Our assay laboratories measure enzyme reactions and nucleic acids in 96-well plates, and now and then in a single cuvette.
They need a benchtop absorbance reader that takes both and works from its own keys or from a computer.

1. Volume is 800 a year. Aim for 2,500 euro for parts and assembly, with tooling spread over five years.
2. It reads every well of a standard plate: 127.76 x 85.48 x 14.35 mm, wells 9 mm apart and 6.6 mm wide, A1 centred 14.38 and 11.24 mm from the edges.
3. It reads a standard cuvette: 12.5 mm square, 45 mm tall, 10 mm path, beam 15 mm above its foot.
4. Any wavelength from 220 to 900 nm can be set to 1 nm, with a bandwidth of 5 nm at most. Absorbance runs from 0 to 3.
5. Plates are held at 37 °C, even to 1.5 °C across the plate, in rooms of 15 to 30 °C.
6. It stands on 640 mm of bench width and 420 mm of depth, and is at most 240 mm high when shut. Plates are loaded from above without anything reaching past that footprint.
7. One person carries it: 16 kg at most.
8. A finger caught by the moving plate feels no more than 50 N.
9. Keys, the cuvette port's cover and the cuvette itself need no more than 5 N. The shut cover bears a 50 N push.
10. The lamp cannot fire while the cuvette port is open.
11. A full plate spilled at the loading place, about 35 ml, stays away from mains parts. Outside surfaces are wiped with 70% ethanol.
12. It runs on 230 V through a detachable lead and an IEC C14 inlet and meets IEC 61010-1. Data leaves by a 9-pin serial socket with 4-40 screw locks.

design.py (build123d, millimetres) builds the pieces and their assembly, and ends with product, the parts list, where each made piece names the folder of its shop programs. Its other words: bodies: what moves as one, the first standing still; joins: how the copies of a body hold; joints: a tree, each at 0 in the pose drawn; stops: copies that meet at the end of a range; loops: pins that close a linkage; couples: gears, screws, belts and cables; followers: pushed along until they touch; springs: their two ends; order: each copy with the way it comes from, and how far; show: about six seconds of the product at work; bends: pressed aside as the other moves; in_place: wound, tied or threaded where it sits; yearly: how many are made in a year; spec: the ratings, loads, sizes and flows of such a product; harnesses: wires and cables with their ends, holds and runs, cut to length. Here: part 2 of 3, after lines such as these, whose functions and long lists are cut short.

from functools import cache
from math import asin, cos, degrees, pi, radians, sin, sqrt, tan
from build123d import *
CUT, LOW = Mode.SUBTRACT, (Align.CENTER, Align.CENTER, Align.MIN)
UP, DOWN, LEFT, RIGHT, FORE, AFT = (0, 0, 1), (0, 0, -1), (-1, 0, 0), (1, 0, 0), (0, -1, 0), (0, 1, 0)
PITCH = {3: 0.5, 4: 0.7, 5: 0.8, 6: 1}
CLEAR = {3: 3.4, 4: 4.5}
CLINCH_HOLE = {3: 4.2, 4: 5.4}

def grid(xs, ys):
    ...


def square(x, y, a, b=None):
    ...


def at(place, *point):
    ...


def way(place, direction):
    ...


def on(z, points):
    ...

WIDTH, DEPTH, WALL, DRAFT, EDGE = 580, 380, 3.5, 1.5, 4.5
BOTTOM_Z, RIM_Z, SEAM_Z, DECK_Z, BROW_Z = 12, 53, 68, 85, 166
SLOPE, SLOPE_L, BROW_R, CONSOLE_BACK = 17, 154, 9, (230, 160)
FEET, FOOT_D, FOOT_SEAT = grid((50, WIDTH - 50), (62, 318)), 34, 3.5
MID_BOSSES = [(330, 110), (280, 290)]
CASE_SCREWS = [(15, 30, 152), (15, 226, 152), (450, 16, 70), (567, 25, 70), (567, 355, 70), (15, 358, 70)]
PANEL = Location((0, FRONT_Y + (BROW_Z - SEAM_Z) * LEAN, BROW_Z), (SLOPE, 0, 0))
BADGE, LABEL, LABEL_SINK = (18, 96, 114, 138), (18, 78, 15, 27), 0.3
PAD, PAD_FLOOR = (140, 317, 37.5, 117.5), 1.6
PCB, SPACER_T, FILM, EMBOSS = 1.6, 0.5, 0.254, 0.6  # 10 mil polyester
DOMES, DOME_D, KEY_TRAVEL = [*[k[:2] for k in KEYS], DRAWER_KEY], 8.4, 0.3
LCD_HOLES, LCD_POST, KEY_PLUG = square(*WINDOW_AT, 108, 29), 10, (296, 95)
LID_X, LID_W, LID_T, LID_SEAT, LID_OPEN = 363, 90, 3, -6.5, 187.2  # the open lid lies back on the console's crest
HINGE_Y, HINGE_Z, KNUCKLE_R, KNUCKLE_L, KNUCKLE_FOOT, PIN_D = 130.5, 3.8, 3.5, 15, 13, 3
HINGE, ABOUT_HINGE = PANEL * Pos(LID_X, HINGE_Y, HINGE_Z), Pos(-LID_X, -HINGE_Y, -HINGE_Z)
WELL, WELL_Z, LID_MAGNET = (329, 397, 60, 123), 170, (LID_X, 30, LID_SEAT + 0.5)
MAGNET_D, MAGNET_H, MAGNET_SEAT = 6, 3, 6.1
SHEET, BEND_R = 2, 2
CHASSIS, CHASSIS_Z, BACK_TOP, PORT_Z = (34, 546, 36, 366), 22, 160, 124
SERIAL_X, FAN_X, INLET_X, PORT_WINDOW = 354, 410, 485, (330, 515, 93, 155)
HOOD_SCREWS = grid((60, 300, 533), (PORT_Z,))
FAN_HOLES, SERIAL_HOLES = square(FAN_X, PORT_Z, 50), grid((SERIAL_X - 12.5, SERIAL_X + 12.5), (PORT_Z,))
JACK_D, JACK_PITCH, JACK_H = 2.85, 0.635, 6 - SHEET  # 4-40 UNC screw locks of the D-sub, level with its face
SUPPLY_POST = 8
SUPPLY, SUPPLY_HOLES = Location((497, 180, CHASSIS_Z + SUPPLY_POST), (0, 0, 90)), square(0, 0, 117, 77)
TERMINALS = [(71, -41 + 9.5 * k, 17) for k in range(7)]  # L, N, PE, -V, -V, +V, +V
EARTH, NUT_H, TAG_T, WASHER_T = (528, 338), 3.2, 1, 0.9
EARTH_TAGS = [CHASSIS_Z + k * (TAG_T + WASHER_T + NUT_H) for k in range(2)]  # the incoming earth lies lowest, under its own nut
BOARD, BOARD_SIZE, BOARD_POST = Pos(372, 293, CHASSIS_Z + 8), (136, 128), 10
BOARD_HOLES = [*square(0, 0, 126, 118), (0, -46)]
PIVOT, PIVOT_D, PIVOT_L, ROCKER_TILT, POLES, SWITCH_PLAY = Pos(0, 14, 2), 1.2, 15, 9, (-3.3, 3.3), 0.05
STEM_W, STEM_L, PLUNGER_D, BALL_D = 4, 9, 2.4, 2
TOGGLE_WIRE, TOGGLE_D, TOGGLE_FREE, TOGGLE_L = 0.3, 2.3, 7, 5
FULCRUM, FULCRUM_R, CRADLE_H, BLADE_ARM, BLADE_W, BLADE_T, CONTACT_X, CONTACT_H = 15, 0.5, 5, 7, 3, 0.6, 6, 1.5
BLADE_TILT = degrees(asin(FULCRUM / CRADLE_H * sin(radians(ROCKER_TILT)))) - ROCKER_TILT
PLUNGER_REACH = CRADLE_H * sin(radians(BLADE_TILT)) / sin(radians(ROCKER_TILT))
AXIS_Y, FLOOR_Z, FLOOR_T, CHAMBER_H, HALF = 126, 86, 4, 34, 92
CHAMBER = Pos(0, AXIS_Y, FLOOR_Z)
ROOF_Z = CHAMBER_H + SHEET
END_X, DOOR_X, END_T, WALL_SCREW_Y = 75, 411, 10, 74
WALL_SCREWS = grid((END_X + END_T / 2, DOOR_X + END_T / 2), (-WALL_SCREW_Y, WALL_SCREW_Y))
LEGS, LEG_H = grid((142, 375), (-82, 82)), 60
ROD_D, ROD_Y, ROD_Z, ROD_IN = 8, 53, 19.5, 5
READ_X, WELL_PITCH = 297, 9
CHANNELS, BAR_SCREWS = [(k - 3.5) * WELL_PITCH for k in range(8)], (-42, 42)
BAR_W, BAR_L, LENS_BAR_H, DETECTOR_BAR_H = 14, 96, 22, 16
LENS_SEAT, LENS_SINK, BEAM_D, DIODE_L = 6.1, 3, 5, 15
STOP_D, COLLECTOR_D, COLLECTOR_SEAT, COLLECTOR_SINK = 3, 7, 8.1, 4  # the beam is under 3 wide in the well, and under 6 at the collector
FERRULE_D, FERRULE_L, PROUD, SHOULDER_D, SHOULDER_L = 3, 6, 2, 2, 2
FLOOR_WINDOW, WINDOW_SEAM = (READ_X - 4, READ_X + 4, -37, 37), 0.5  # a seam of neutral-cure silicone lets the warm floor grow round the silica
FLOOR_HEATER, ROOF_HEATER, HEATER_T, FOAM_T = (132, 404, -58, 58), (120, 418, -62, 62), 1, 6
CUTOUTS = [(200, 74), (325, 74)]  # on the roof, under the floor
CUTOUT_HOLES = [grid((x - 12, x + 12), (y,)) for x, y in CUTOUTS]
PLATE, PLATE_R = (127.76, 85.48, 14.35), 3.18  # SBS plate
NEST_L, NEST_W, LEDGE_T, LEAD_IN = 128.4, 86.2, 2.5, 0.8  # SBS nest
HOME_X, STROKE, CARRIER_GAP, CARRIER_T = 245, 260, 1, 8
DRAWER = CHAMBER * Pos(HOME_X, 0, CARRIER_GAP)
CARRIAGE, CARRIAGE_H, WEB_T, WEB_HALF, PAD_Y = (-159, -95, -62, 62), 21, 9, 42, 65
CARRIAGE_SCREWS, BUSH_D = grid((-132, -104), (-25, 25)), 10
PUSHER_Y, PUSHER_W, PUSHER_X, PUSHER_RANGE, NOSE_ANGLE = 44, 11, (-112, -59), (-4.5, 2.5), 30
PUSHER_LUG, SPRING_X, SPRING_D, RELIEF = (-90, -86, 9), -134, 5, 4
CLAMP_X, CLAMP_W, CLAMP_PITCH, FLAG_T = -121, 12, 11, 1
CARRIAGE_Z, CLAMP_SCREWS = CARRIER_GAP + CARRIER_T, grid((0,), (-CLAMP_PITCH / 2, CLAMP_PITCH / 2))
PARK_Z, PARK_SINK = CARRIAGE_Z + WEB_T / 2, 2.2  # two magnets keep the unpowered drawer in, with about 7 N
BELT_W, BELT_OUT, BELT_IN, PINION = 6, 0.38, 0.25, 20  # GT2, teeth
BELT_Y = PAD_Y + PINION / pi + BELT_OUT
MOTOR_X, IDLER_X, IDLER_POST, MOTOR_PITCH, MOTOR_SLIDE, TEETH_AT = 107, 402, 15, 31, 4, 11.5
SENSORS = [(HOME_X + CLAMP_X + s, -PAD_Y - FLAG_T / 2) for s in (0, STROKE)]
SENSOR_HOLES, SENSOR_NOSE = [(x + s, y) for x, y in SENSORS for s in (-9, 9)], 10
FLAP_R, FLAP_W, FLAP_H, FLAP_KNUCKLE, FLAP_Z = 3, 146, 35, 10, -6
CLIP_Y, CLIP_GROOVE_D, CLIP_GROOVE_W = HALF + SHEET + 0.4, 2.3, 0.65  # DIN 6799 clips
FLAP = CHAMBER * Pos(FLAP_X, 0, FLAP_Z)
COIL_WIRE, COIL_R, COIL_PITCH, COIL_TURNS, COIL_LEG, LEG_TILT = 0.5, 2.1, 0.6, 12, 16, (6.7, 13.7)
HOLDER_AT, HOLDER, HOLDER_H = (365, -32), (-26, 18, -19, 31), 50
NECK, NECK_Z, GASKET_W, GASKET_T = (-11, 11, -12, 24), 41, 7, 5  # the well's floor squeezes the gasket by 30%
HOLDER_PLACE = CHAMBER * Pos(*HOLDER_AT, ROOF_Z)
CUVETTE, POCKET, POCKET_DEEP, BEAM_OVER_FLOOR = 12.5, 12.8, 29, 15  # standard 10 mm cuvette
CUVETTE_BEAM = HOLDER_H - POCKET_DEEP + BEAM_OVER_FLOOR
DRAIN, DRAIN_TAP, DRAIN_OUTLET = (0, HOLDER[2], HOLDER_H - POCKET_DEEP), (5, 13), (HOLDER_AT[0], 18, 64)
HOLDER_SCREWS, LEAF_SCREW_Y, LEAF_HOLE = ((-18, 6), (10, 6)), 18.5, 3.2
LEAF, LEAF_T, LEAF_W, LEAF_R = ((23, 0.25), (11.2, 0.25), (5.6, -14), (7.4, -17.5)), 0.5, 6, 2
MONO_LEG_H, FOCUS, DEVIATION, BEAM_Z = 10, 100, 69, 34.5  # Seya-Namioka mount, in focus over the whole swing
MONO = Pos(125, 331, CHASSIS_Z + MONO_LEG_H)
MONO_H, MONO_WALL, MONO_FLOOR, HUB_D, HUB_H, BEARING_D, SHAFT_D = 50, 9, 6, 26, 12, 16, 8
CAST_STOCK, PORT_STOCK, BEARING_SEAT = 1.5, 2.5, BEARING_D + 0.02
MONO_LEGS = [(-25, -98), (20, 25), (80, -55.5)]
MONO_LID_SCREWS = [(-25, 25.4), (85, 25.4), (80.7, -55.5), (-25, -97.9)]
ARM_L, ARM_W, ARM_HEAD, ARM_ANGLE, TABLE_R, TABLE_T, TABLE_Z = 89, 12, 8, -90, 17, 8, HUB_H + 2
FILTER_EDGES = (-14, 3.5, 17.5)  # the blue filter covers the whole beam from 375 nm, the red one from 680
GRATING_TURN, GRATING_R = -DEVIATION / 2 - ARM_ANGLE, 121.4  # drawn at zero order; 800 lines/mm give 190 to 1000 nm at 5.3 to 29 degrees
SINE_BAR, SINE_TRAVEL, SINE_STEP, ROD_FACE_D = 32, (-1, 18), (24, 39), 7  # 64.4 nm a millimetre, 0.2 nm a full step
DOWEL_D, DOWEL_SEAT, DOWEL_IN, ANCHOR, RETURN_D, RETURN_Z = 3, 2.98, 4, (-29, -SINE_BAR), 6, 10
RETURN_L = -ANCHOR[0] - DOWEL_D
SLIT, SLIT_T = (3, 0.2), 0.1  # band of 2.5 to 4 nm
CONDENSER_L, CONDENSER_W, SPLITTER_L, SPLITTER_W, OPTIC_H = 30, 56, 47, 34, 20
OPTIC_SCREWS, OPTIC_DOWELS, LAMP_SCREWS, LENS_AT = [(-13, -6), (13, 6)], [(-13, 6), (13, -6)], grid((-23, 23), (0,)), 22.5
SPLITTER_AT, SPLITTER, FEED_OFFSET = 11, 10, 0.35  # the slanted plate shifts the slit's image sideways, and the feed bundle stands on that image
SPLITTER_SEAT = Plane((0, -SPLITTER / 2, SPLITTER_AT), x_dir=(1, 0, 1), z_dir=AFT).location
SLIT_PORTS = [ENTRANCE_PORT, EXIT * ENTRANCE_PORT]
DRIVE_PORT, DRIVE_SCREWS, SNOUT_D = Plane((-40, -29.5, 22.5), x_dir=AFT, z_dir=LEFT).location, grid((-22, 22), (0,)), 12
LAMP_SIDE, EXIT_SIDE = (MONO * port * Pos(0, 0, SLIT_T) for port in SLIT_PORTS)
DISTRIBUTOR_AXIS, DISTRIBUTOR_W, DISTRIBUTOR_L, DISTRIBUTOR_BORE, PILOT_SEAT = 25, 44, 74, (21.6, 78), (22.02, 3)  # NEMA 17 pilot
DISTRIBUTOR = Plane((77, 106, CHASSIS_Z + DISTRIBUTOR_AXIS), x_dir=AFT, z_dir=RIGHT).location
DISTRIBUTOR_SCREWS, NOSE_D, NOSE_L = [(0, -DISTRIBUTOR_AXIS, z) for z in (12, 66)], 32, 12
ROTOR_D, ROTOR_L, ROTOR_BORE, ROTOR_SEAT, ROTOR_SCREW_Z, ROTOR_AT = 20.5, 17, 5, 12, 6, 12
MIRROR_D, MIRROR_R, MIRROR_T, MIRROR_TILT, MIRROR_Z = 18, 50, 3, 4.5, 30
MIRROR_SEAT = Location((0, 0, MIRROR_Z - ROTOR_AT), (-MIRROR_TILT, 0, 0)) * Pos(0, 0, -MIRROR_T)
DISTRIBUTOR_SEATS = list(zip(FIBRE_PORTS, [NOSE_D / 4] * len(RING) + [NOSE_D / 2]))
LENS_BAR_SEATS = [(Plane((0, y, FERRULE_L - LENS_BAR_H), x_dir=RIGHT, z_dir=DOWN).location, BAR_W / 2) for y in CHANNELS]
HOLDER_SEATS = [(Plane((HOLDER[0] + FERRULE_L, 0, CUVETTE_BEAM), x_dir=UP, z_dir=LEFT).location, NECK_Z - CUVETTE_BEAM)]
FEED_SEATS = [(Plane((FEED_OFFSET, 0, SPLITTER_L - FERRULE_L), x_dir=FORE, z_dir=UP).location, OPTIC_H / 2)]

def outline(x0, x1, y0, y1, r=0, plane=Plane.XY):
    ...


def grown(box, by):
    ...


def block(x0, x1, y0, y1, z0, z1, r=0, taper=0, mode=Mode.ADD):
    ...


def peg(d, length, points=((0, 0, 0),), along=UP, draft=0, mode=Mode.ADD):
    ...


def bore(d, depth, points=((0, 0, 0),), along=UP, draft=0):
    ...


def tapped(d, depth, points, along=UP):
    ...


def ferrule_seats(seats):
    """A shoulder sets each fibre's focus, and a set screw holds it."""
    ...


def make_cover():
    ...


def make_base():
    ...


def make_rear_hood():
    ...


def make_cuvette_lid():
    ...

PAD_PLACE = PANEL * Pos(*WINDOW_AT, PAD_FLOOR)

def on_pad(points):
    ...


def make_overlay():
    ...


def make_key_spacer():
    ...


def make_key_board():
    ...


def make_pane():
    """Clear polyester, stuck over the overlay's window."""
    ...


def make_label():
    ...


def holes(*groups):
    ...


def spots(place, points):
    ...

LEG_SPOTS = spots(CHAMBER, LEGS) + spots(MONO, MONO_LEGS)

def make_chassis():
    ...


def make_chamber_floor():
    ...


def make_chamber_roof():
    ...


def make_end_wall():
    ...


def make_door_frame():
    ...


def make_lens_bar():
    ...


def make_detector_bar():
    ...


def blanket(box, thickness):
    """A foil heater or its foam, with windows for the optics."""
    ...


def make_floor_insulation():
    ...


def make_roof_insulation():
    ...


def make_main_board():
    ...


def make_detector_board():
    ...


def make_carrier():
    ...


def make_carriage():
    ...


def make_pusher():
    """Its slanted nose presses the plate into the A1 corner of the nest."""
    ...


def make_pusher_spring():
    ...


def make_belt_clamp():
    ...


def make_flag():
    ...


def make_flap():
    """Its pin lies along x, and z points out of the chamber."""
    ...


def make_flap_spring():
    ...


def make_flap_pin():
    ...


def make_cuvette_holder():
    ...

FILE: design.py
def make_well_gasket():
    with BuildPart() as gasket:
        block(*grown(NECK, GASKET_W), 0, GASKET_T, r=4)
        block(*NECK, 0, GASKET_T, r=2, mode=CUT)
    return gasket.part


def make_cuvette_spring():
    with BuildPart() as leaf:
        with BuildSketch(Plane.YZ):
            with BuildLine():
                FilletPolyline(*LEAF, radius=LEAF_R + LEAF_T / 2)
            trace(line_width=LEAF_T)
        extrude(amount=LEAF_W / 2, both=True)
        bore(LEAF_HOLE, LEAF_T, [(0, LEAF_SCREW_Y, 0)])
    return leaf.part


# Monochromator and distributor

def mono_plan(w):
    face, left, normals = FOCUS + PORT_STOCK, DRIVE_PORT.position.X - PORT_STOCK, (ARM_ANGLE, -DEVIATION, -DEVIATION / 2, 0)
    corners = [at(Rot(0, 0, (a + b) / 2), face / cos(radians(b - a) / 2), 0, 0)[:2] for a, b in zip(normals, normals[1:])]
    with BuildSketch() as plan:
        Polygon((left, 30), (left, -face), *corners, (face, 30), align=None)
        if w:
            offset(amount=-w)
        fillet(plan.vertices(), 13 - w)
    return plan.sketch


def mono_casting(stock):
    with BuildPart() as casting:
        extrude(mono_plan(0), MONO_H + stock, taper=DRAFT)
        extrude(Pos(0, 0, MONO_FLOOR) * mono_plan(MONO_WALL), MONO_H, taper=-DRAFT, mode=CUT)
        peg(HUB_D, HUB_H + stock, draft=-2)
        fillet(casting.faces().filter_by(lambda f: abs(f.center().Z - MONO_FLOOR) < 0.01).sort_by(SortBy.AREA)[-1].edges(), 2)
        if stock:
            extrude(-mono_plan(0).face(), stock, taper=DRAFT)
    return casting.part


def make_monochromator_housing():
    with BuildPart() as housing:
        add(mono_casting(0))
        for port, d, screws in (*[(port, BEAM_D, OPTIC_SCREWS) for port in SLIT_PORTS], (DRIVE_PORT, SNOUT_D, DRIVE_SCREWS)):
            split(bisect_by=Plane(port), keep=Keep.BOTTOM)
            bore(d, MONO_WALL, [port.position], way(port, DOWN))
            bore(3, MONO_WALL, spots(port, screws), way(port, DOWN))
        for port in SLIT_PORTS:
            bore(DOWEL_SEAT, MONO_WALL, spots(port, OPTIC_DOWELS), way(port, DOWN))
        extrude(holes((BEARING_SEAT, [(0, 0)]), (DOWEL_D, [ANCHOR])), HUB_H, mode=CUT)
        tapped(4, 10, MONO_LEGS)
        tapped(3, 8, on(MONO_H, MONO_LID_SCREWS), DOWN)
    return housing.part


def make_monochromator_lid():
    with BuildPart() as lid:
        extrude(mono_plan(0), SHEET)
        bore(CLEAR[3], SHEET, MONO_LID_SCREWS)
    return lid.part


def make_grating_table():
    """Its arm is the sine bar, and swings the order filters past the exit slit as the grating turns."""
    with BuildPart() as table:
        with BuildSketch() as plan:
            Circle(TABLE_R)
            add([outline(0, ARM_L, -ARM_W / 2, ARM_W / 2), outline(ARM_L - ARM_HEAD, ARM_L, *FILTER_EDGES[::2])])
            fillet(plan.vertices().filter_by(lambda v: v.X < ARM_L - 1 and abs(abs(v.Y) - ARM_W / 2) < 0.01), 7)
        extrude(amount=TABLE_T)
        block(*SINE_STEP, -ARM_W, ARM_W, TABLE_T / 2, TABLE_T, mode=CUT)
        with BuildSketch(Plane.XY.rotated((0, 0, GRATING_TURN))):
            add(outline(-12, -6, -10, 10, 1))
        extrude(amount=TABLE_T + 6)
        extrude(holes((6, [(0, 0)]), (DOWEL_SEAT, [(SINE_BAR, 0)])), TABLE_T, mode=CUT)
    return table.part


def make_slit():
    """Lies on the dowels of its port, clamped by the block."""
    with BuildPart() as slit:
        with BuildSketch():
            RectangleRounded(SPLITTER_W, OPTIC_H, 1)
            SlotOverall(*SLIT, rotation=90, mode=CUT)
            add(holes((DOWEL_D + 0.04, OPTIC_DOWELS), (CLEAR[3], OPTIC_SCREWS)), mode=CUT)
        extrude(amount=SLIT_T)
    return slit.part


def optic_block(width, length):
    """Dowelled and screwed to a slit wall at z = 0, with a lens half way between slit and image."""
    with BuildPart() as optic:
        block(-width / 2, width / 2, -OPTIC_H / 2, OPTIC_H / 2, 0, length, r=1)
        bore(LENS_SEAT, LENS_AT)
        bore(BEAM_D, SPLITTER_L - FERRULE_L - SHOULDER_L)
        bore(DOWEL_D + 0.1, DOWEL_IN + 1, OPTIC_DOWELS)
        bore(CLEAR[3], length, OPTIC_SCREWS)
        bore(6, length, on(24, OPTIC_SCREWS))
    return optic.part


def make_condenser_block():
    with BuildPart() as condenser:
        add(optic_block(CONDENSER_W, CONDENSER_L))
        tapped(3, 8, on(CONDENSER_L, LAMP_SCREWS), DOWN)
    return condenser.part


def make_splitter_block():
    """The silica plate stands on the pocket's floor and lies against its wall at 45 degrees."""
    with BuildPart() as splitter:
        add(optic_block(SPLITTER_W, SPLITTER_L))
        add(SPLITTER_SEAT * slab(-8.5, 8.5, -1, 6, 0, OPTIC_H, 3.2), mode=CUT)
        bore(LENS_SEAT, SPLITTER_W, [(3, 0, SPLITTER_AT)], RIGHT)
        ferrule_seats(FEED_SEATS)
    return splitter.part


def make_splitter_cap():
    return slab(-10, 12, 0, 20, 0, SPACER_T, 1)


def make_distributor_housing():
    half = DISTRIBUTOR_W / 2
    with BuildPart() as housing:
        block(-half, half, -DISTRIBUTOR_AXIS, half, 0, DISTRIBUTOR_L, r=2)
        peg(NOSE_D, DISTRIBUTOR_L + NOSE_L)
        bore(*DISTRIBUTOR_BORE)
        bore(*PILOT_SEAT)
        ferrule_seats(DISTRIBUTOR_SEATS)
        bore(CLEAR[3], DISTRIBUTOR_L, square(0, 0, MOTOR_PITCH))
        bore(6, DISTRIBUTOR_L, on(26.5, square(0, 0, MOTOR_PITCH)))
        tapped(4, 8, DISTRIBUTOR_SCREWS, AFT)
    return housing.part


def make_mirror_rotor():
    """The step in its bore stands on the end of the motor's shaft and sets the focus."""
    with BuildPart() as rotor:
        peg(ROTOR_D, ROTOR_L)
        bore(MIRROR_D + 0.1, 2 * MIRROR_T, [MIRROR_SEAT.position], way(MIRROR_SEAT, UP))
        bore(ROTOR_BORE, ROTOR_SEAT)
        bore(ROTOR_BORE - 1, ROTOR_L)
        bore(4, ROTOR_D, [(0, 0, ROTOR_SCREW_Z)], AFT)
    return rotor.part


def make_return_spring():
    return ring(RETURN_D, RETURN_D - 2 * COIL_WIRE, RETURN_L)



def ring(d, hole, length, z=0):
    with BuildPart() as part:
        peg(d, length, [(0, 0, z)])
        if hole:
            bore(hole, length, [(0, 0, z)])
    return part.part


def stepped(hole, *steps):
    """A round part from (diameter, from, to) steps."""
    with BuildPart() as part:
        for d, z0, z1 in steps:
            peg(d, z1 - z0, [(0, 0, z0)])
        if hole:
            Hole(hole / 2)
    return part.part


def hexagon(flats, z0, z1, mode=Mode.ADD):
    with BuildSketch(Plane.XY.offset(z0)) as sketch:
        RegularPolygon(flats / 2, 6, major_radius=False)
    extrude(sketch.sketch, z1 - z0, mode=mode)


@cache
def pan_screw(d, length):
    head, height = {3: (5.6, 2.4), 4: (8, 3.1)}[d]
    with BuildPart() as screw:
        add(stepped(0, (head, 0, height), (d, -length, 0)))
        fillet(screw.edges().sort_by(Axis.Z)[-1], height / 2)
        with Locations(Pos(0, 0, height), Location((0, 0, height), (0, 0, 90))):
            Box(d, d / 4, height, mode=CUT)
    return screw.part


@cache
def socket_screw(key, *steps):
    with BuildPart() as screw:
        add(stepped(0, *steps))
        hexagon(key, steps[0][2] - 1.5, steps[0][2], CUT)
    return screw.part


def cap_screw(length):
    return socket_screw(2.5, (5.5, 0, 3), (3, -length, 0))


def set_screw(d, length):
    return socket_screw(d / 2, (d, -length, 0))


@cache
def standoff(d, length, stud=0):
    with BuildPart() as post:
        hexagon({3: 5.5, 4: 7}[d], 0, length)
        bore(d, min(10, length - bool(stud)), [(0, 0, length)], DOWN)
        peg(d, stud, along=DOWN) if stud else bore(d, 10)
    return post.part


def clinch_nut(d):
    return stepped(d, {3: (6.3, 0, 1.5), 4: (7.9, 0, 2)}[d], (CLINCH_HOLE[d], -0.9, 0))


def make_lock_nut():
    with BuildPart() as nut:
        add([standoff(4, NUT_H), ring(6.2, 4, 5)])
    return nut.part


def make_jack_post():
    with BuildPart() as post:
        hexagon(4.75, 0, JACK_H)
        bore(JACK_D, JACK_H, [(0, 0, 0.7)])
        peg(JACK_D, 6, along=DOWN)
    return post.part


def make_drain_nipple():
    with BuildPart() as nipple:
        add(stepped(0, (5, -5, 0), (4.6, 0, 10)))
        hexagon(8, 0, 3)
        Hole(1.5)
    return nipple.part


def make_outer_ring():
    with BuildPart() as outer:
        add(stepped(13.4, (18, 0, 1), (BEARING_D, -4, 0)))
        add([ring(14, 11.2, 0.7, z) for z in (-3.72, 0.02)])
    return outer.part


def necked_pin(length):
    """The hook of a spring lies in its neck, at z = 0."""
    return stepped(0, (DOWEL_D, -2, -0.5), (2, -0.5, 0.5), (DOWEL_D, 0.5, length - 2))


def make_actuator():
    with BuildPart() as actuator:
        add(stepped(0, (SNOUT_D - 0.05, -26, 0), (36, 0, 24), (14, 24, 40)))
        block(-26, 26, -5, 5, 0, 2, r=4)
        bore(CLEAR[3], 2, DRIVE_SCREWS)
        bore(ROD_FACE_D + 0.1, 26, along=DOWN)
    return actuator.part


def make_clip():
    with BuildPart() as clip:
        add(ring(6, CLIP_GROOVE_D, 0.6))
        block(-3, 0, -0.97, 0.97, 0, 0.6, mode=CUT)
    return clip.part


def make_foot():
    with BuildPart() as foot:
        peg(FOOT_D, BOTTOM_Z, along=DOWN, draft=-4)
        fillet(foot.edges().sort_by(Axis.Z)[0], 1.5)
        bore(CLEAR[4], BOTTOM_Z, along=DOWN)
        bore(11, BOTTOM_Z, [(0, 0, -FOOT_SEAT)], DOWN)
    return foot.part


def make_stepper():
    with BuildPart() as motor:
        Box(42.3, 42.3, 34, align=(Align.CENTER, Align.CENTER, Align.MAX))
        chamfer(motor.edges().filter_by(Axis.Z), 4.5)
        peg(22, 2)
        bore(5.1, 28, [(0, 0, 2)], DOWN)
        bore(3, 4.5, square(0, 0, MOTOR_PITCH), DOWN)
    return motor.part


def make_stepper_shaft():
    with BuildPart() as shaft:
        peg(5, 49.9, [(0, 0, 24)], DOWN)
        block(-3, 3, 2, 3, 9, 24, mode=CUT)
    return shaft.part


def pulley(hole, hub):
    with BuildPart() as wheel:
        add(stepped(hole, (16, 7 - hub, 8), (2 * (PINION / pi - BELT_IN), 8, 15), (16, 15, 16)))
        if hub:
            bore(3, 8, [(0, 0, hub / 2)], AFT)
    return wheel.part


def belt(centres):
    with BuildPart() as loop:
        with BuildSketch():
            with Locations((centres / 2, 0)):
                SlotCenterToCenter(centres, 2 * (PINION / pi + BELT_OUT))
                SlotCenterToCenter(centres, 2 * (PINION / pi - BELT_IN), mode=CUT)
        extrude(amount=BELT_W / 2, both=True)
    return loop.part


def make_end_sensor():
    with BuildPart() as sensor:
        block(-12.5, 12.5, -3.5, 3.5, 0, 2, r=3)
        block(-4.5, 4.5, -6, 6, 0, 8.5)
        block(-4.5, 4.5, -1.6, 1.6, 3, 8.5, mode=CUT)
        peg(7, SENSOR_NOSE, along=DOWN)
        bore(3.2, 2, grid((-9, 9), (0,)))
    return sensor.part


def make_tie_mount():
    with BuildPart() as mount:
        block(-9.5, 9.5, -9.5, 9.5, 0, 1.2, r=1.5)
        block(-4, 4, -4, 4, 0, 4.5)
        block(-2, 2, -4, 4, 1.2, 3, mode=CUT)
    return mount.part


def make_lens(d, middle, edge):
    with BuildPart() as lens:
        with BuildSketch(Plane.XZ):
            with BuildLine():
                Polyline((0, middle), (0, 0), (d / 2, 0), (d / 2, edge))
                TangentArc((0, middle), (d / 2, edge), tangent=RIGHT)
            make_face()
        revolve()
    return lens.part


def make_grating():
    with BuildPart() as grating:
        block(-6, 1, -12.5, 12.5, 0, 25)
        with Locations((GRATING_R, 0, 12.5)):
            Sphere(GRATING_R, mode=CUT)
    return grating.part


def make_mirror():
    with BuildPart() as glass:
        peg(MIRROR_D, MIRROR_T + 0.7)
        with Locations((0, 0, MIRROR_T + MIRROR_R)):
            Sphere(MIRROR_R, mode=CUT, rotation=(90, 0, 0))
    return glass.part


def slab(*box):
    with BuildPart() as part:
        block(*box)
    return part.part


def make_lamp():
    with BuildPart() as lamp:
        block(-28, 28, -10, 10, 0, 3, r=2)
        block(-17.5, 17.5, -18, 80, 0, 44, r=2)
        bore(12, 2)
        bore(CLEAR[3], 3, LAMP_SCREWS)
    return lamp.part


def make_cutout():
    with BuildPart() as cutout:
        block(-16, 16, -4, 4, 0, 0.7, r=3.9)
        peg(16, 11)
        for x in (-6, 6):
            block(x - 0.4, x + 0.4, -3.15, 3.15, 11, 20)
        bore(CLEAR[3], 1, grid((-12, 12), (0,)))
    return cutout.part


def make_supply():
    with BuildPart() as supply:
        block(-79.5, 62.5, -48.5, 48.5, 0, 30)
        block(62.5, 79.5, -46.5, 21.5, 0, 17)
        for x, y, z in TERMINALS:
            block(62.5, 77.5, y + 4.25, y + 5.25, z, 25)
        for x in range(-68, 56, 10):
            block(x, x + 4, -38, 38, 29, 30, mode=CUT)
        bore(3, 3, SUPPLY_HOLES)
    return supply.part


INLET_TABS = [(-7, -10, -24), (7, -10, -24), (0, -18, -24)]  # L, N, PE


def switch_room():
    """The rocker's well and a chamber for each pole, with the fixed contact at -x, the centre terminal, and a dead rest at +x."""
    with BuildPart() as room:
        block(-9.6, 9.6, -6.5, 6.5, -STEM_L - 0.6, 1)
        peg(PIVOT_D + SWITCH_PLAY, PIVOT_L + 0.4, [(0, -PIVOT_L / 2 - 0.2, 0)], AFT)
        with Locations(*on(-FULCRUM - CONTACT_H, grid((0,), POLES))):
            Box(2 * BLADE_ARM + 3, BLADE_W + 0.2, FULCRUM, align=LOW)
            with GridLocations(2 * CONTACT_X, 0, 2, 1):
                Cylinder(1, CONTACT_H, align=LOW, mode=CUT)
            Box(2, BLADE_W + 0.2, CONTACT_H - 0.1, align=LOW, mode=CUT)
            with Locations((0, 0, CONTACT_H)):
                Cylinder(FULCRUM_R + SWITCH_PLAY / 2, BLADE_W + 0.2, rotation=(90, 0, 0))
    return room.part


def make_inlet():
    with BuildPart() as inlet:
        block(-15.5, 15.5, -25.75, 25.75, 0, 3, r=2)
        block(-13.55, 13.55, -23.55, 23.55, -24, 0, r=2.3)
        with BuildSketch(Plane.XZ):
            Polygon((-14.3, -SHEET - 0.1), (-13, -9), (13, -9), (14.3, -SHEET - 0.1), align=None)
        extrude(amount=4, both=True)
        with BuildSketch(Plane((0, -13.5, 3))):
            Polygon((-12.3, -8.3), (12.3, -8.3), (12.3, 3.3), (7.3, 8.3), (-7.3, 8.3), (-12.3, 3.3), align=None)  # IEC C14
        extrude(amount=-16.5, mode=CUT)
        with Locations((-7, -15.5, -14), (7, -15.5, -14), (0, -11.5, -13.5)):
            Box(2, 4, 15.5, align=LOW)
        with Locations(*INLET_TABS):
            Box(0.8, 4.8, 16)
        add(PIVOT * switch_room(), mode=CUT)
        block(-12, 12, -3.7, 4.3, 3, 3.5)  # fuse drawer
    return inlet.part


def make_rocker():
    with BuildPart() as rocker:
        with BuildSketch(Plane.XZ):
            Polygon((-8.8, 3.2), (0, 1.8), (8.8, 3.2), (8.2, -3), (-8.2, -3), align=None)
        extrude(amount=6.4, both=True)
        peg(PIVOT_D, PIVOT_L, [(0, -PIVOT_L / 2, 0)], AFT)
        block(*grown((0, 0, *POLES), STEM_W / 2), -STEM_L, 0, r=1)
        bore(PLUNGER_D + SWITCH_PLAY, STEM_L, grid((0,), POLES), DOWN)
    return rocker.part


def make_switch_plunger():
    with BuildPart() as plunger:
        shoulder = PLUNGER_REACH - STEM_L
        add(stepped(0, (PLUNGER_D / 2, 0, shoulder), (PLUNGER_D, shoulder, PLUNGER_REACH - TOGGLE_L)))
        Sphere(BALL_D / 2)
    return plunger.part


def make_contact_blade():
    """It rocks on its foot, at the origin, and the plunger's ball lies in its cradle."""
    lift = BLADE_ARM * tan(radians(BLADE_TILT))
    with BuildPart() as blade:
        with BuildSketch(Plane.XZ):
            Polygon((0, 0), (BLADE_ARM, lift), (BLADE_ARM, lift + BLADE_T), (BLADE_T / 2, BLADE_T), (BLADE_T / 2, CRADLE_H), (0, CRADLE_H), align=None)
            mirror(about=Plane.YZ)
            Circle(FULCRUM_R)
            with Locations((0, CRADLE_H)):
                Circle(BALL_D / 2 + BLADE_T)
                Circle((BALL_D + SWITCH_PLAY) / 2, mode=CUT)
        extrude(amount=BLADE_W / 2, both=True)
        split(bisect_by=Plane.XY.offset(CRADLE_H + BALL_D / 5), keep=Keep.BOTTOM)
    return blade.part


def make_serial_socket():
    with BuildPart() as socket:
        block(-15.4, 15.4, -6.25, 6.25, -4, 0, r=1)
        block(-8.2, 8.2, -4, 4, -7, 6, r=2.5)
        bore(1, 4, [(1.37 * k, 1.4 * (-1) ** k, 6) for k in range(-4, 5)], DOWN)  # D-sub 9
        bore(3, 4, grid((-12.5, 12.5), (0,)), DOWN)
    return socket.part


def make_fan():
    with BuildPart() as frame:
        block(-30, 30, -30, 30, 0, 25, r=4)
        bore(57, 25)
        block(-29, 29, -2, 2, 0, 3)
        peg(31, 3)
        peg(8, 18)
        bore(4.3, 25, square(0, 0, 50))
    return frame.part


def make_fan_rotor():
    with BuildPart() as rotor:
        peg(31, 21, [(0, 0, 3.4)])
        with Locations(*[Rot(0, 0, 360 / 7 * k) * Location((21, 0, 14), (40, 0, 0)) for k in range(7)]):
            Box(12.6, 1.2, 17)
        bore(8.1, 18.1)
    return rotor.part


def make_display():
    with BuildPart() as display:
        block(-58, 58, -18.5, 18.5, -PCB, 0)
        block(-48, 48, -14, 14, 0, 8)
        block(14, 54, -8, 8, -PCB - 4, -PCB)
        with Locations((0, 0, 8)):
            with GridLocations(3.7, 6, 20, 2):
                Box(3.2, 5.5, 0.4)
        bore(3.5, PCB, on_pad(LCD_HOLES), DOWN)
    return display.part


def make_microplate():
    x, y = PLATE[0] / 2, PLATE[1] / 2
    with BuildPart() as plate:
        block(-x, x, -y, y, 0, 2.41, r=PLATE_R)
        block(*grown((-x, x, -y, y), -2), 0, PLATE[2], r=2)
        block(*grown((-x, x, -y, y), -3.2), 0, 2.4, r=1, mode=CUT)
        bore(6.6, 10.8, on(PLATE[2], grid([(k - 5.5) * WELL_PITCH for k in range(12)], CHANNELS)), DOWN)
    return plate.part


def make_cuvette():
    with BuildPart() as cuvette:
        Box(CUVETTE, CUVETTE, 45, align=LOW)
        block(-5, 5, -5, 5, 1.25, 45, mode=CUT)
    return cuvette.part


# Places

FLIP = Rot(180, 0, 0)
BACK = Plane((0, CHASSIS[3], 0), x_dir=LEFT, z_dir=AFT).location
INLET, SERIAL, FAN = BACK * Pos(-INLET_X, PORT_Z), BACK * Pos(-SERIAL_X, PORT_Z, -SHEET), BACK * Pos(-FAN_X, PORT_Z, -SHEET) * FLIP
SWITCH = INLET * PIVOT
ROCKER = SWITCH * Rot(0, -ROCKER_TILT, 0)
TOGGLES, PLUNGERS = ([ROCKER * Pos(0, y, -depth) for y in POLES] for depth in (TOGGLE_L, PLUNGER_REACH))
BLADES = [SWITCH * Pos(0, y, -FULCRUM) * Rot(0, BLADE_TILT, 0) for y in POLES]
DRAWER_MOTOR = CHAMBER * Pos(MOTOR_X, BELT_Y, -FLOOR_T) * Rot(0, 0, 90)
ACTUATOR, PUSH_ROD = MONO * DRIVE_PORT, -DRIVE_PORT.position.X - DOWEL_D / 2
ROTOR_MOTOR = DISTRIBUTOR * Rot(0, 0, 90)
PULLEY = DRAWER_MOTOR * Pos(0, 0, FLOOR_T + ROD_Z - TEETH_AT)
IDLER = CHAMBER * Pos(IDLER_X, BELT_Y, IDLER_POST)
BEARINGS = [MONO * Pos(0, 0, HUB_H), MONO * FLIP]
TABLE = MONO * Pos(0, 0, TABLE_Z) * Rot(0, 0, ARM_ANGLE)
ROTOR = DISTRIBUTOR * Pos(0, 0, ROTOR_AT)
LENS_BAR, DETECTOR_BAR = CHAMBER * Pos(READ_X, 0, -FLOOR_T), CHAMBER * Pos(READ_X, 0, ROOF_Z)
CUVETTE_LIGHT = HOLDER_PLACE * Pos(0, 0, CUVETTE_BEAM) * Rot(0, 90, 0)
CUVETTE_PLACE = HOLDER_PLACE * Pos(0, (CUVETTE - POCKET) / 2, HOLDER_H - POCKET_DEEP)
HEATERS = [CHAMBER * Pos(0, 0, -FLOOR_T) * FLIP, CHAMBER * Pos(0, 0, ROOF_Z)]
ACROSS = Plane.YZ.location
CUTOUT_PLACES = [CHAMBER * Pos(*CUTOUTS[0], ROOF_Z), CHAMBER * Pos(*CUTOUTS[1], -FLOOR_T) * FLIP]
RETURN_SPRING = MONO * Pos(ANCHOR[0] + DOWEL_D / 2, ANCHOR[1], RETURN_Z) * ACROSS
NIPPLE, LID_SWITCH = HOLDER_PLACE * Pos(DRAIN) * Rot(90, 0, 0), PANEL * Pos(LID_MAGNET[0] - 6, LID_MAGNET[1], LID_SEAT - WALL) * FLIP
CLAMP = DRAWER * Pos(CLAMP_X, PAD_Y + BELT_OUT + BELT_IN, ROD_Z - CARRIER_GAP) * Rot(-90, 0, 0)
FLAG = DRAWER * Pos(CLAMP_X, -PAD_Y, ROD_Z - CARRIER_GAP) * Rot(90, 0, 0)
PUSHER_SPRING = DRAWER * Pos(SPRING_X, PUSHER_Y, LEDGE_T + SPRING_D / 2 + 0.1) * ACROSS
FLAP_SPRING = FLAP * Rot(-90, 0, 0) * Rot(0, 0, -LEG_TILT[0])
OVERLAY, DOME_PLACES = PAD_PLACE * Pos(0, 0, PCB + SPACER_T), [PAD_PLACE * Pos(*p, PCB) for p in on_pad(DOMES)]
DISPLAY = PAD_PLACE * Pos(0, 0, -LCD_POST)
LENSES = [*[LENS_BAR * Pos(0, y, -LENS_SINK) for y in CHANNELS], CUVETTE_LIGHT * Pos(0, 0, -POCKET / 2 - LENS_SINK),
          *[side * Pos(0, 0, LENS_AT) * FLIP for side in (LAMP_SIDE, EXIT_SIDE)]]
FERRULES = [host * place for host, seats in ((DISTRIBUTOR, DISTRIBUTOR_SEATS), (LENS_BAR, LENS_BAR_SEATS), (HOLDER_PLACE, HOLDER_SEATS), (EXIT_SIDE, FEED_SEATS)) for place, _ in seats]
DIODES = [EXIT_SIDE * Pos(SPLITTER_W / 4, 0, SPLITTER_AT) * Rot(0, 90, 0), CUVETTE_LIGHT * Pos(0, 0, POCKET / 2 + 0.6)]
SLEEVE_L = HALF - FLAP_W / 2 + 1.5
CREST, EAVES = Vector(at(PANEL, 350, SLOPE_L, 0)), Vector(350, *CONSOLE_BACK)
TIES = {  # what each tie mount sticks to, and where; the wires run along its x
    **{name: ("Chassis-1", Location((x, y, CHASSIS_Z), (0, 0, turn))) for name, x, y, turn in (
        ("m1", 272, 250, 35), ("m2", 180, 224, 0), ("m3", 70, 218, 0), ("s1", 395, 180, 90), ("s2", 350, 85, 20), ("s3", 215, 62, 0), ("h1", 290, 205, 30))},
    **{name: ("Chamber roof-1", Location((x, y, FLOOR_Z + ROOF_Z), (0, 0, turn))) for name, x, y, turn in (("r1", 243, 203, 60), ("f1", 272, 203, 90), ("r2", 350, 203, 45), ("r3", 399, 200, 90))},
    "c1": ("Cover-1", Plane((CREST + EAVES) / 2, x_dir=EAVES - CREST, z_dir=(EAVES - CREST).cross(Vector(RIGHT))).offset(WALL).location),
    "c2": ("Cover-1", PANEL * Pos(298, 52, PAD_FLOOR - WALL) * FLIP * Rot(0, 0, 90)),
}


def over(place, z, points):
    return [place * Pos(*p) for p in on(z, points)]


def under(place, z, points):
    return [p * FLIP for p in over(place, z, points)]


def at_back(points):
    return [(-x, z) for x, z in points]


if __name__ == "__main__":
    here, below = Location(), CHASSIS_Z - SHEET
    foot, stepper, shaft, sensor, slit = make_foot(), make_stepper(), make_stepper_shaft(), make_end_sensor(), make_slit()
    lens, collector, magnet = make_lens(6, 2.6, 1.5), make_lens(8, 3.5, 1.2), ring(MAGNET_D, 0, MAGNET_H)
    assembly = Compound(children=[
        here * make_base(),  # Base-1
        here * make_cover(),  # Cover-1
        here * make_rear_hood(),  # Rear hood-1
        *[p * foot for p in over(here, BOTTOM_Z, FEET)],  # Foot
        *[p * pan_screw(4, 16) for p in under(here, BOTTOM_Z - FOOT_SEAT, FEET)],  # Foot screw
        *[p * pan_screw(4, 12) for p in under(here, BOTTOM_Z, MID_BOSSES)],  # Base screw
        *[Pos(*p) * FLIP * ring(5, 4, 8, -8) for p in CASE_SCREWS],  # Insert
        *[Pos(x, y, z - 3) * FLIP * pan_screw(4, 10) for x, y, z in CASE_SCREWS],  # Cover screw
        *[p * pan_screw(4, 8) for p in over(BACK, 3, at_back(HOOD_SCREWS))],  # Hood screw
        HINGE * make_cuvette_lid(),  # Cuvette lid-1
        *[HINGE * Pos(x, 0, 0) * ACROSS * ring(PIN_D, 0, 28) for x in (0.5 - LID_W / 2, LID_W / 2 - 28.5)],  # Hinge pin
        *[p * magnet for p in (PANEL * Pos(LID_MAGNET), *[CHAMBER * Pos(x, 0, PARK_Z) * ACROSS for x in (END_X + END_T - PARK_SINK, HOME_X + CARRIAGE[0])])],  # Magnet
        LID_SWITCH * slab(-11.5, 11.5, -7, 7, 0, 6, 1),  # Lid switch-1
        PANEL * Pos(LABEL[0], LABEL[2], -LABEL_SINK) * make_label(),  # Label-1
        PAD_PLACE * make_key_board(),  # Key board-1
        PAD_PLACE * Pos(0, 0, PCB) * make_key_spacer(),  # Key spacer-1
        *[p * ring(DOME_D, 4.05, KEY_TRAVEL + 0.1) for p in DOME_PLACES],  # Dome rim
        *[p * ring(4, 0, SPACER_T + EMBOSS - KEY_TRAVEL, KEY_TRAVEL) for p in DOME_PLACES[:-1]],  # Dome button
        DOME_PLACES[-1] * ring(4, 0, SPACER_T - KEY_TRAVEL, KEY_TRAVEL),  # Dome crown-1
        OVERLAY * make_overlay(),  # Overlay-1
        OVERLAY * Pos(0, 0, FILM) * make_pane(),  # Pane-1
        *[p * stepped(3, (CLINCH_HOLE[3], -1.5, 0), (5.6, 0, LCD_POST)) for p in under(PAD_PLACE, 0, on_pad(LCD_HOLES))],  # Display standoff
        DISPLAY * make_display(),  # Display-1
        *[p * pan_screw(3, 6) for p in under(DISPLAY, -PCB, on_pad(LCD_HOLES))],  # Display screw
        here * make_chassis(),  # Chassis-1
        *[p * clinch_nut(4) for p in over(here, CHASSIS_Z, FEET + MID_BOSSES) + under(BACK, -SHEET, at_back(HOOD_SCREWS))],  # Chassis nut
        Pos(*EARTH, below) * ring(4, 0, 15),  # Earth stud-1
        *[Pos(*EARTH, z + TAG_T) * ring(7.6, 4.1, WASHER_T) for z in EARTH_TAGS],  # Earth washer
        *[Pos(*EARTH, z + TAG_T + WASHER_T) * standoff(4, NUT_H) for z in EARTH_TAGS],  # Earth nut
        SUPPLY * make_supply(),  # Power supply-1
        *[p * ring(6, 3.2, SUPPLY_POST) for p in under(SUPPLY, 0, SUPPLY_HOLES)],  # Supply spacer
        *[p * pan_screw(3, 12) for p in under(SUPPLY, -SHEET - SUPPLY_POST, SUPPLY_HOLES)],  # Supply screw
        INLET * make_inlet(),  # Mains inlet-1
        ROCKER * make_rocker(),  # Rocker-1
        *[p * ring(TOGGLE_D, TOGGLE_D - 2 * TOGGLE_WIRE, TOGGLE_L) for p in TOGGLES],  # Switch spring
        *[p * make_switch_plunger() for p in PLUNGERS],  # Switch plunger
        *[p * make_contact_blade() for p in BLADES],  # Contact blade
        FAN * make_fan(),  # Fan-1
        FAN * make_fan_rotor(),  # Fan rotor-1
        *[p * pan_screw(4, 35) for p in over(BACK, 0, at_back(FAN_HOLES))],  # Fan screw
        *[p * make_lock_nut() for p in over(FAN, 25, square(0, 0, 50))],  # Fan nut
        SERIAL * make_serial_socket(),  # Serial socket-1
        *[p * make_jack_post() for p in over(BACK, 0, at_back(SERIAL_HOLES))],  # Jack post
        *[p * ring(CLINCH_HOLE[3], 3, BOARD_POST) for p in over(BOARD, -BOARD_POST, BOARD_HOLES)],  # Board standoff
        BOARD * make_main_board(),  # Main board-1
        *[p * pan_screw(3, 6) for p in over(BOARD, PCB, BOARD_HOLES)],  # Board screw
        *[p * standoff(4, LEG_H) for p in over(CHAMBER, -FLOOR_T - LEG_H, LEGS)],  # Chamber standoff
        *[p * standoff(4, MONO_LEG_H, 8) for p in under(MONO, 0, MONO_LEGS)],  # Optics standoff
        *[p * pan_screw(4, 8) for p in under(here, below, LEG_SPOTS + spots(DISTRIBUTOR, DISTRIBUTOR_SCREWS))],  # Chassis screw
        CHAMBER * make_chamber_floor(),  # Chamber floor-1
        *[p * pan_screw(4, 12) for p in under(CHAMBER, -FLOOR_T, WALL_SCREWS) + over(CHAMBER, 0, LEGS)],  # Floor screw
        CHAMBER * Pos(END_X + END_T, 0, 0) * ACROSS * make_end_wall(),  # End wall-1
        CHAMBER * Pos(DOOR_X, 0, 0) * Rot(0, 0, 180) * ACROSS * make_door_frame(),  # Door frame-1
        CHAMBER * make_chamber_roof(),  # Chamber roof-1
        *[p * pan_screw(4, 10) for p in over(CHAMBER, ROOF_Z, WALL_SCREWS)],  # Roof screw
        *[CHAMBER * Pos(END_X + END_T - ROD_IN, y, ROD_Z) * ACROSS * ring(ROD_D - 0.02, 0, DOOR_X - END_X) for y in (-ROD_Y, ROD_Y)],  # Guide rod
        DRAWER * make_carrier(),  # Carrier-1
        DRAWER * Pos(0, 0, CARRIER_T) * make_carriage(),  # Carriage-1

        *[p * pan_screw(4, 16) for p in over(DRAWER, CARRIER_T + WEB_T, CARRIAGE_SCREWS)],  # Carriage screw
        *[DRAWER * Pos(x, y, ROD_Z - CARRIER_GAP) * Rot(0, turn, 0) * stepped(ROD_D + 0.05, (15, 0, 1), (BUSH_D, -9, 0))
          for x, turn in zip(CARRIAGE, (-90, 90)) for y in (-ROD_Y, ROD_Y)],  # Bush
        DRAWER * Pos(0, 0, LEDGE_T) * make_pusher(),  # Pusher-1
        PUSHER_SPRING * make_pusher_spring(),  # Pusher spring-1
        DRAWER * Pos(0, 0, LEDGE_T) * make_microplate(),  # Microplate-1
        CLAMP * make_belt_clamp(),  # Belt clamp-1
        *[p * pan_screw(3, 8) for p in over(CLAMP, SHEET, CLAMP_SCREWS)],  # Clamp screw
        FLAG * make_flag(),  # Flag-1
        *[p * pan_screw(3, 6) for p in over(FLAG, FLAG_T, CLAMP_SCREWS)],  # Flag screw
        *[p * sensor for p in over(CHAMBER, 0, SENSORS)],  # End sensor
        *[p * pan_screw(3, 6) for p in over(CHAMBER, 2, SENSOR_HOLES)],  # Sensor screw
        *[p * stepper for p in (DRAWER_MOTOR, ROTOR_MOTOR)],  # Stepper
        *[p * shaft for p in (DRAWER_MOTOR, DISTRIBUTOR)],  # Stepper shaft
        *[p * cap_screw(8) for p in over(DRAWER_MOTOR, FLOOR_T, square(0, 0, MOTOR_PITCH))],  # Drawer motor screw
        PULLEY * pulley(5, 7),  # Pulley-1
        PULLEY * Pos(0, 7, 3.5) * Rot(-90, 0, 0) * set_screw(3, 5),  # Pulley set screw-1
        IDLER * Pos(0, 0, -IDLER_POST) * standoff(4, IDLER_POST, 8),  # Idler post-1
        IDLER * Pos(0, 0, -IDLER_POST - FLOOR_T) * FLIP * standoff(4, NUT_H),  # Idler nut-1
        IDLER * Pos(0, 0, -6.9) * pulley(5.05, 0),  # Idler-1
        IDLER * socket_screw(3, (9, 10, 14), (5, 0, 10), (4, -8, 0)),  # Idler screw-1
        CHAMBER * Pos(MOTOR_X, BELT_Y, ROD_Z) * belt(IDLER_X - MOTOR_X),  # Drawer belt-1
        FLAP * ACROSS * make_flap(),  # Flap-1
        FLAP * Rot(90, 0, 0) * make_flap_pin(),  # Flap pin-1
        *[FLAP * Rot(turn, 0, 0) * Pos(0, 0, CLIP_Y) * make_clip() for turn in (90, -90)],  # Flap clip
        *[FLAP * Rot(turn, 0, 0) * Pos(0, 0, FLAP_W / 2 - 2) * ring(6, 3.2, SLEEVE_L) for turn in (90, -90)],  # Flap sleeve
        FLAP_SPRING * make_flap_spring(),  # Flap spring-1
        HEATERS[0] * blanket(FLOOR_HEATER, HEATER_T),  # Floor heater-1
        HEATERS[1] * blanket(ROOF_HEATER, HEATER_T),  # Roof heater-1
        HEATERS[0] * Pos(0, 0, HEATER_T) * make_floor_insulation(),  # Floor insulation-1
        HEATERS[1] * Pos(0, 0, HEATER_T) * make_roof_insulation(),  # Roof insulation-1
        *[p * make_cutout() for p in CUTOUT_PLACES],  # Thermal cutout
        *[p * clinch_nut(3) for p in under(CHAMBER, CHAMBER_H, CUTOUT_HOLES[0])],  # Roof nut
        *[p * pan_screw(3, 5) for p in over(CHAMBER, ROOF_Z + 0.7, CUTOUT_HOLES[0]) + under(CHAMBER, -FLOOR_T - 0.7, CUTOUT_HOLES[1])],  # Cutout screw
        CHAMBER * slab(*FLOOR_WINDOW, -FLOOR_T, 0),  # Floor window-1
        LENS_BAR * make_lens_bar(),  # Lens bar-1
        *[p * cap_screw(25) for p in under(LENS_BAR, -LENS_BAR_H, grid((0,), BAR_SCREWS))],  # Lens bar screw
        DETECTOR_BAR * make_detector_bar(),  # Detector bar-1
        DETECTOR_BAR * Pos(0, 0, DETECTOR_BAR_H) * make_detector_board(),  # Detector board-1
        *[p * pan_screw(3, 8) for p in over(DETECTOR_BAR, DETECTOR_BAR_H + PCB, grid((0,), BAR_SCREWS)) + under(DETECTOR_BAR, -SHEET, grid((0,), BAR_SCREWS))],  # Detector screw
        HOLDER_PLACE * make_cuvette_holder(),  # Cuvette holder-1
        HOLDER_PLACE * Pos(0, 0, NECK_Z) * make_well_gasket(),  # Well gasket-1
        NIPPLE * make_drain_nipple(),  # Drain nipple-1
        HOLDER_PLACE * Pos(0, 0, HOLDER_H) * make_cuvette_spring(),  # Cuvette spring-1
        *[p * pan_screw(3, 8) for p in under(HOLDER_PLACE, -SHEET, HOLDER_SCREWS)],  # Holder screw
        HOLDER_PLACE * Pos(0, LEAF_SCREW_Y, HOLDER_H + LEAF_T) * pan_screw(3, 6),  # Leaf screw-1
        CUVETTE_PLACE * make_cuvette(),  # Cuvette-1
        MONO * make_monochromator_housing(),  # Monochromator housing-1
        MONO * Pos(0, 0, MONO_H) * make_monochromator_lid(),  # Monochromator lid-1
        *[p * pan_screw(3, 8) for p in over(MONO, MONO_H + SHEET, MONO_LID_SCREWS)],  # Lid screw
        *[p * make_outer_ring() for p in BEARINGS],  # Bearing outer ring
        *[p * stepped(SHAFT_D, (10.6, -4, 1), (13.3, -3, 0)) for p in BEARINGS],  # Bearing inner ring
        MONO * Pos(0, 0, TABLE_Z) * FLIP * socket_screw(4, (13, 16, 21.5), (SHAFT_D - 0.01, 0, 16), (6, -7, 0)),  # Grating shaft-1
        BEARINGS[0] * ring(11, SHAFT_D + 0.1, 1, 1),  # Shim ring-1
        BEARINGS[1] * ring(11, SHAFT_D + 0.1, 1, 1),  # Wave washer-1
        TABLE * make_grating_table(),  # Grating table-1
        TABLE * Pos(SINE_BAR, 0, RETURN_Z - TABLE_Z) * necked_pin(18),  # Sine pin-1
        MONO * Pos(*ANCHOR, RETURN_Z) * FLIP * necked_pin(12),  # Anchor pin-1
        RETURN_SPRING * make_return_spring(),  # Return spring-1
        ACTUATOR * make_actuator(),  # Actuator-1
        ACTUATOR * ring(ROD_FACE_D, 0, PUSH_ROD + SINE_TRAVEL[0], -PUSH_ROD),  # Actuator rod-1
        *[p * cap_screw(8) for p in over(ACTUATOR, 2, DRIVE_SCREWS)],  # Grating motor screw
        TABLE * Pos(0, 0, TABLE_T) * Rot(0, 0, GRATING_TURN) * make_grating(),  # Grating-1
        TABLE * Pos(ARM_L, 0, 0) * slab(0, 1, *FILTER_EDGES[1:], 0, 25),  # Blue order filter-1
        TABLE * Pos(ARM_L, 0, 0) * slab(0, 1, *FILTER_EDGES[:2], 0, 25),  # Red order filter-1
        *[p * ring(DOWEL_D, 0, 2 * DOWEL_IN) for port in SLIT_PORTS for p in over(MONO * port, -DOWEL_IN, OPTIC_DOWELS)],  # Dowel
        *[MONO * port * slit for port in SLIT_PORTS],  # Slit
        LAMP_SIDE * make_condenser_block(),  # Condenser block-1
        EXIT_SIDE * make_splitter_block(),  # Splitter block-1
        *[p * cap_screw(30) for p in over(LAMP_SIDE, 24, OPTIC_SCREWS) + over(EXIT_SIDE, 24, OPTIC_SCREWS) + over(DISTRIBUTOR, 26.5, square(0, 0, MOTOR_PITCH))],  # Block screw
        LAMP_SIDE * Pos(0, 0, CONDENSER_L) * make_lamp(),  # Flash lamp-1
        *[p * cap_screw(8) for p in over(LAMP_SIDE, CONDENSER_L + 3, LAMP_SCREWS)],  # Flange screw
        EXIT_SIDE * SPLITTER_SEAT * slab(-SPLITTER / 2, SPLITTER / 2, -1, 0, 0, SPLITTER),  # Beam splitter-1
        EXIT_SIDE * Pos(0, OPTIC_H / 2 + SPACER_T, 0) * Rot(90, 0, 0) * make_splitter_cap(),  # Splitter cap-1
        *[p * ring(6, 0, DIODE_L) for p in DIODES],
        DISTRIBUTOR * make_distributor_housing(),  # Distributor housing-1
        ROTOR * make_mirror_rotor(),  # Mirror rotor-1
        ROTOR * Pos(0, 10, ROTOR_SCREW_Z) * Rot(-90, 0, 0) * set_screw(4, 8),  # Hub set screw-1
        ROTOR * MIRROR_SEAT * make_mirror(),  # Mirror-1
        *[p * lens for p in LENSES],  # Lens
        *[p * collector for p in under(DETECTOR_BAR, COLLECTOR_SINK, grid((0,), CHANNELS))],  # Collector lens
        *[p * ring(FERRULE_D - 0.05, 0, FERRULE_L + PROUD) for p in FERRULES],  # Ferrule
        *[p * Pos((FERRULE_D - 0.05) / 2 + 5, 0, FERRULE_L / 2) * Rot(0, 90, 0) * set_screw(3, 5) for p in FERRULES],  # Ferrule set screw
        *[p * make_tie_mount() for _, p in TIES.values()],  # Tie mount
    ])


def n(name, first, last=None):
    """Copies by number: n("Foot", 4) is Foot-1 to Foot-4."""
    return [f"{name}-{k}" for k in (range(first, last + 1) if last else range(1, first + 1))]


def put(copies, direction=UP, travel=40, **more):
    return {"put": [copies] if isinstance(copies, str) else copies, "from": direction, "travel": travel, **more}


def group(name, first, *steps):
    return {"group": name, "steps": [{"put": [first]}, *steps]}


def plugged(*ferrules):
    return [put(f"{name}-{k}", way(FERRULES[k - 1], along), 20) for k in ferrules for name, along in (("Ferrule", UP), ("Ferrule set screw", RIGHT))]


def joined(kind, copies, to):
    return [[c, to, kind] for c in ([copies] if isinstance(copies, str) else copies)]


def threads(d, points, length, male=False, pitch=None):
    return [{"male": male, "d": d, "pitch": pitch or PITCH[d], "from": p, "to": (p[0], p[1], p[2] + length)} for p in points]


def unit(name, material, finish, grams, **more):
    return {"bought": name, "material": material, "finish": finish, "grams": grams, **more}


def joint(name, kind, place, axis, on="frame", **more):
    return {"name": name, "type": kind, "on": on, "moves": name, "at": at(place, 0, 0, 0), "axis": axis, **more}


IVORY, GREY, BLACK, ALUMINIUM, AL_SHEET, STAINLESS = "#dedcd2 plastic", "#b4b6c6 plastic", "black anodised aluminium", "aluminium 6061-T6", "aluminium 5052-H32", "stainless steel 304"
MADE = {
    ("ABS V0", GREY): ["Base", "Rear hood"],
    ("ABS V0", IVORY): ["Cover", "Cuvette lid", "Flap"],
    ("PET", "#065a9c plastic"): ["Overlay"],
    ("PET", "#14606e plastic"): ["Label"],
    ("PET", "white plastic"): ["Key spacer"],
    ("PET", "clear"): ["Pane"],
    ("PET", "black plastic"): ["Splitter cap"],
    ("acetal (POM)", "white plastic"): ["Pusher"],
    ("foam", "dark grey foam"): ["Floor insulation", "Roof insulation", "Well gasket"],  # closed-cell
    ("FR4", "green plastic"): ["Main board", "Detector board", "Key board"],
    ("galvanised steel DX51D", "zinc steel"): ["Chassis"],
    (AL_SHEET, BLACK): ["Chamber floor", "Chamber roof", "Monochromator lid"],
    (ALUMINIUM, BLACK): ["End wall", "Door frame", "Carrier", "Carriage", "Lens bar", "Detector bar", "Cuvette holder", "Grating table",
                         "Condenser block", "Splitter block", "Distributor housing", "Mirror rotor"],
    ("aluminium A356", "black paint"): ["Monochromator housing"],
    (STAINLESS, "stainless steel"): ["Belt clamp", "Flag", "Slit", "Flap pin"],
    ("stainless spring steel 301", "stainless steel"): ["Flap spring", "Cuvette spring", "Pusher spring", "Return spring"],
}
# Thread locker goes on the set screws and on the screws of drawer, idler, motors and optics, never near ABS; it is not among the joins
STANDARD = {
    "ISO7045 M3x12": ["Supply screw"], "ISO7045 M3x5": ["Cutout screw"],
    "ISO7045 M3x6": ["Display screw", "Board screw", "Flag screw", "Sensor screw", "Leaf screw"],
    "ISO7045 M3x8": ["Clamp screw", "Detector screw", "Holder screw", "Lid screw"],
    "ISO7045 M4x8": ["Hood screw", "Chassis screw"], "ISO7045 M4x10": ["Cover screw", "Roof screw"],
    "ISO7045 M4x12": ["Base screw", "Floor screw"], "ISO7045 M4x16": ["Foot screw", "Carriage screw"], "ISO7045 M4x35": ["Fan screw"],
    "ISO4762 M3x8": ["Drawer motor screw", "Flange screw", "Grating motor screw"], "ISO4762 M3x25": ["Lens bar screw"],
    "ISO4762 M3x30": ["Block screw"], "ISO4026 M3x5": ["Pulley set screw", "Ferrule set screw"], "ISO4026 M4x8": ["Hub set screw"],
    "ISO4032 M4": ["Earth nut", "Idler nut"], "CLINCH M3": ["Roof nut"], "CLINCH M4": ["Chassis nut"], "STUD M4x15": ["Earth stud"],
    "STANDOFF M3x10": ["Board standoff"], "INSERT M4x8": ["Insert"],
    "DIN6799 2.3": ["Flap clip"], "ISO10511 M4": ["Fan nut"], "ISO2338 3x8": ["Dowel"], "MAGNET 6x3": ["Magnet"],
}
STEPPER, BEARING = "hybrid stepper motor NEMA 17 x 34 with four leads, D shaft 5, 0.8 A, 0.26 N m", "flanged ball bearing F688ZZ, 8 x 16 x 5"
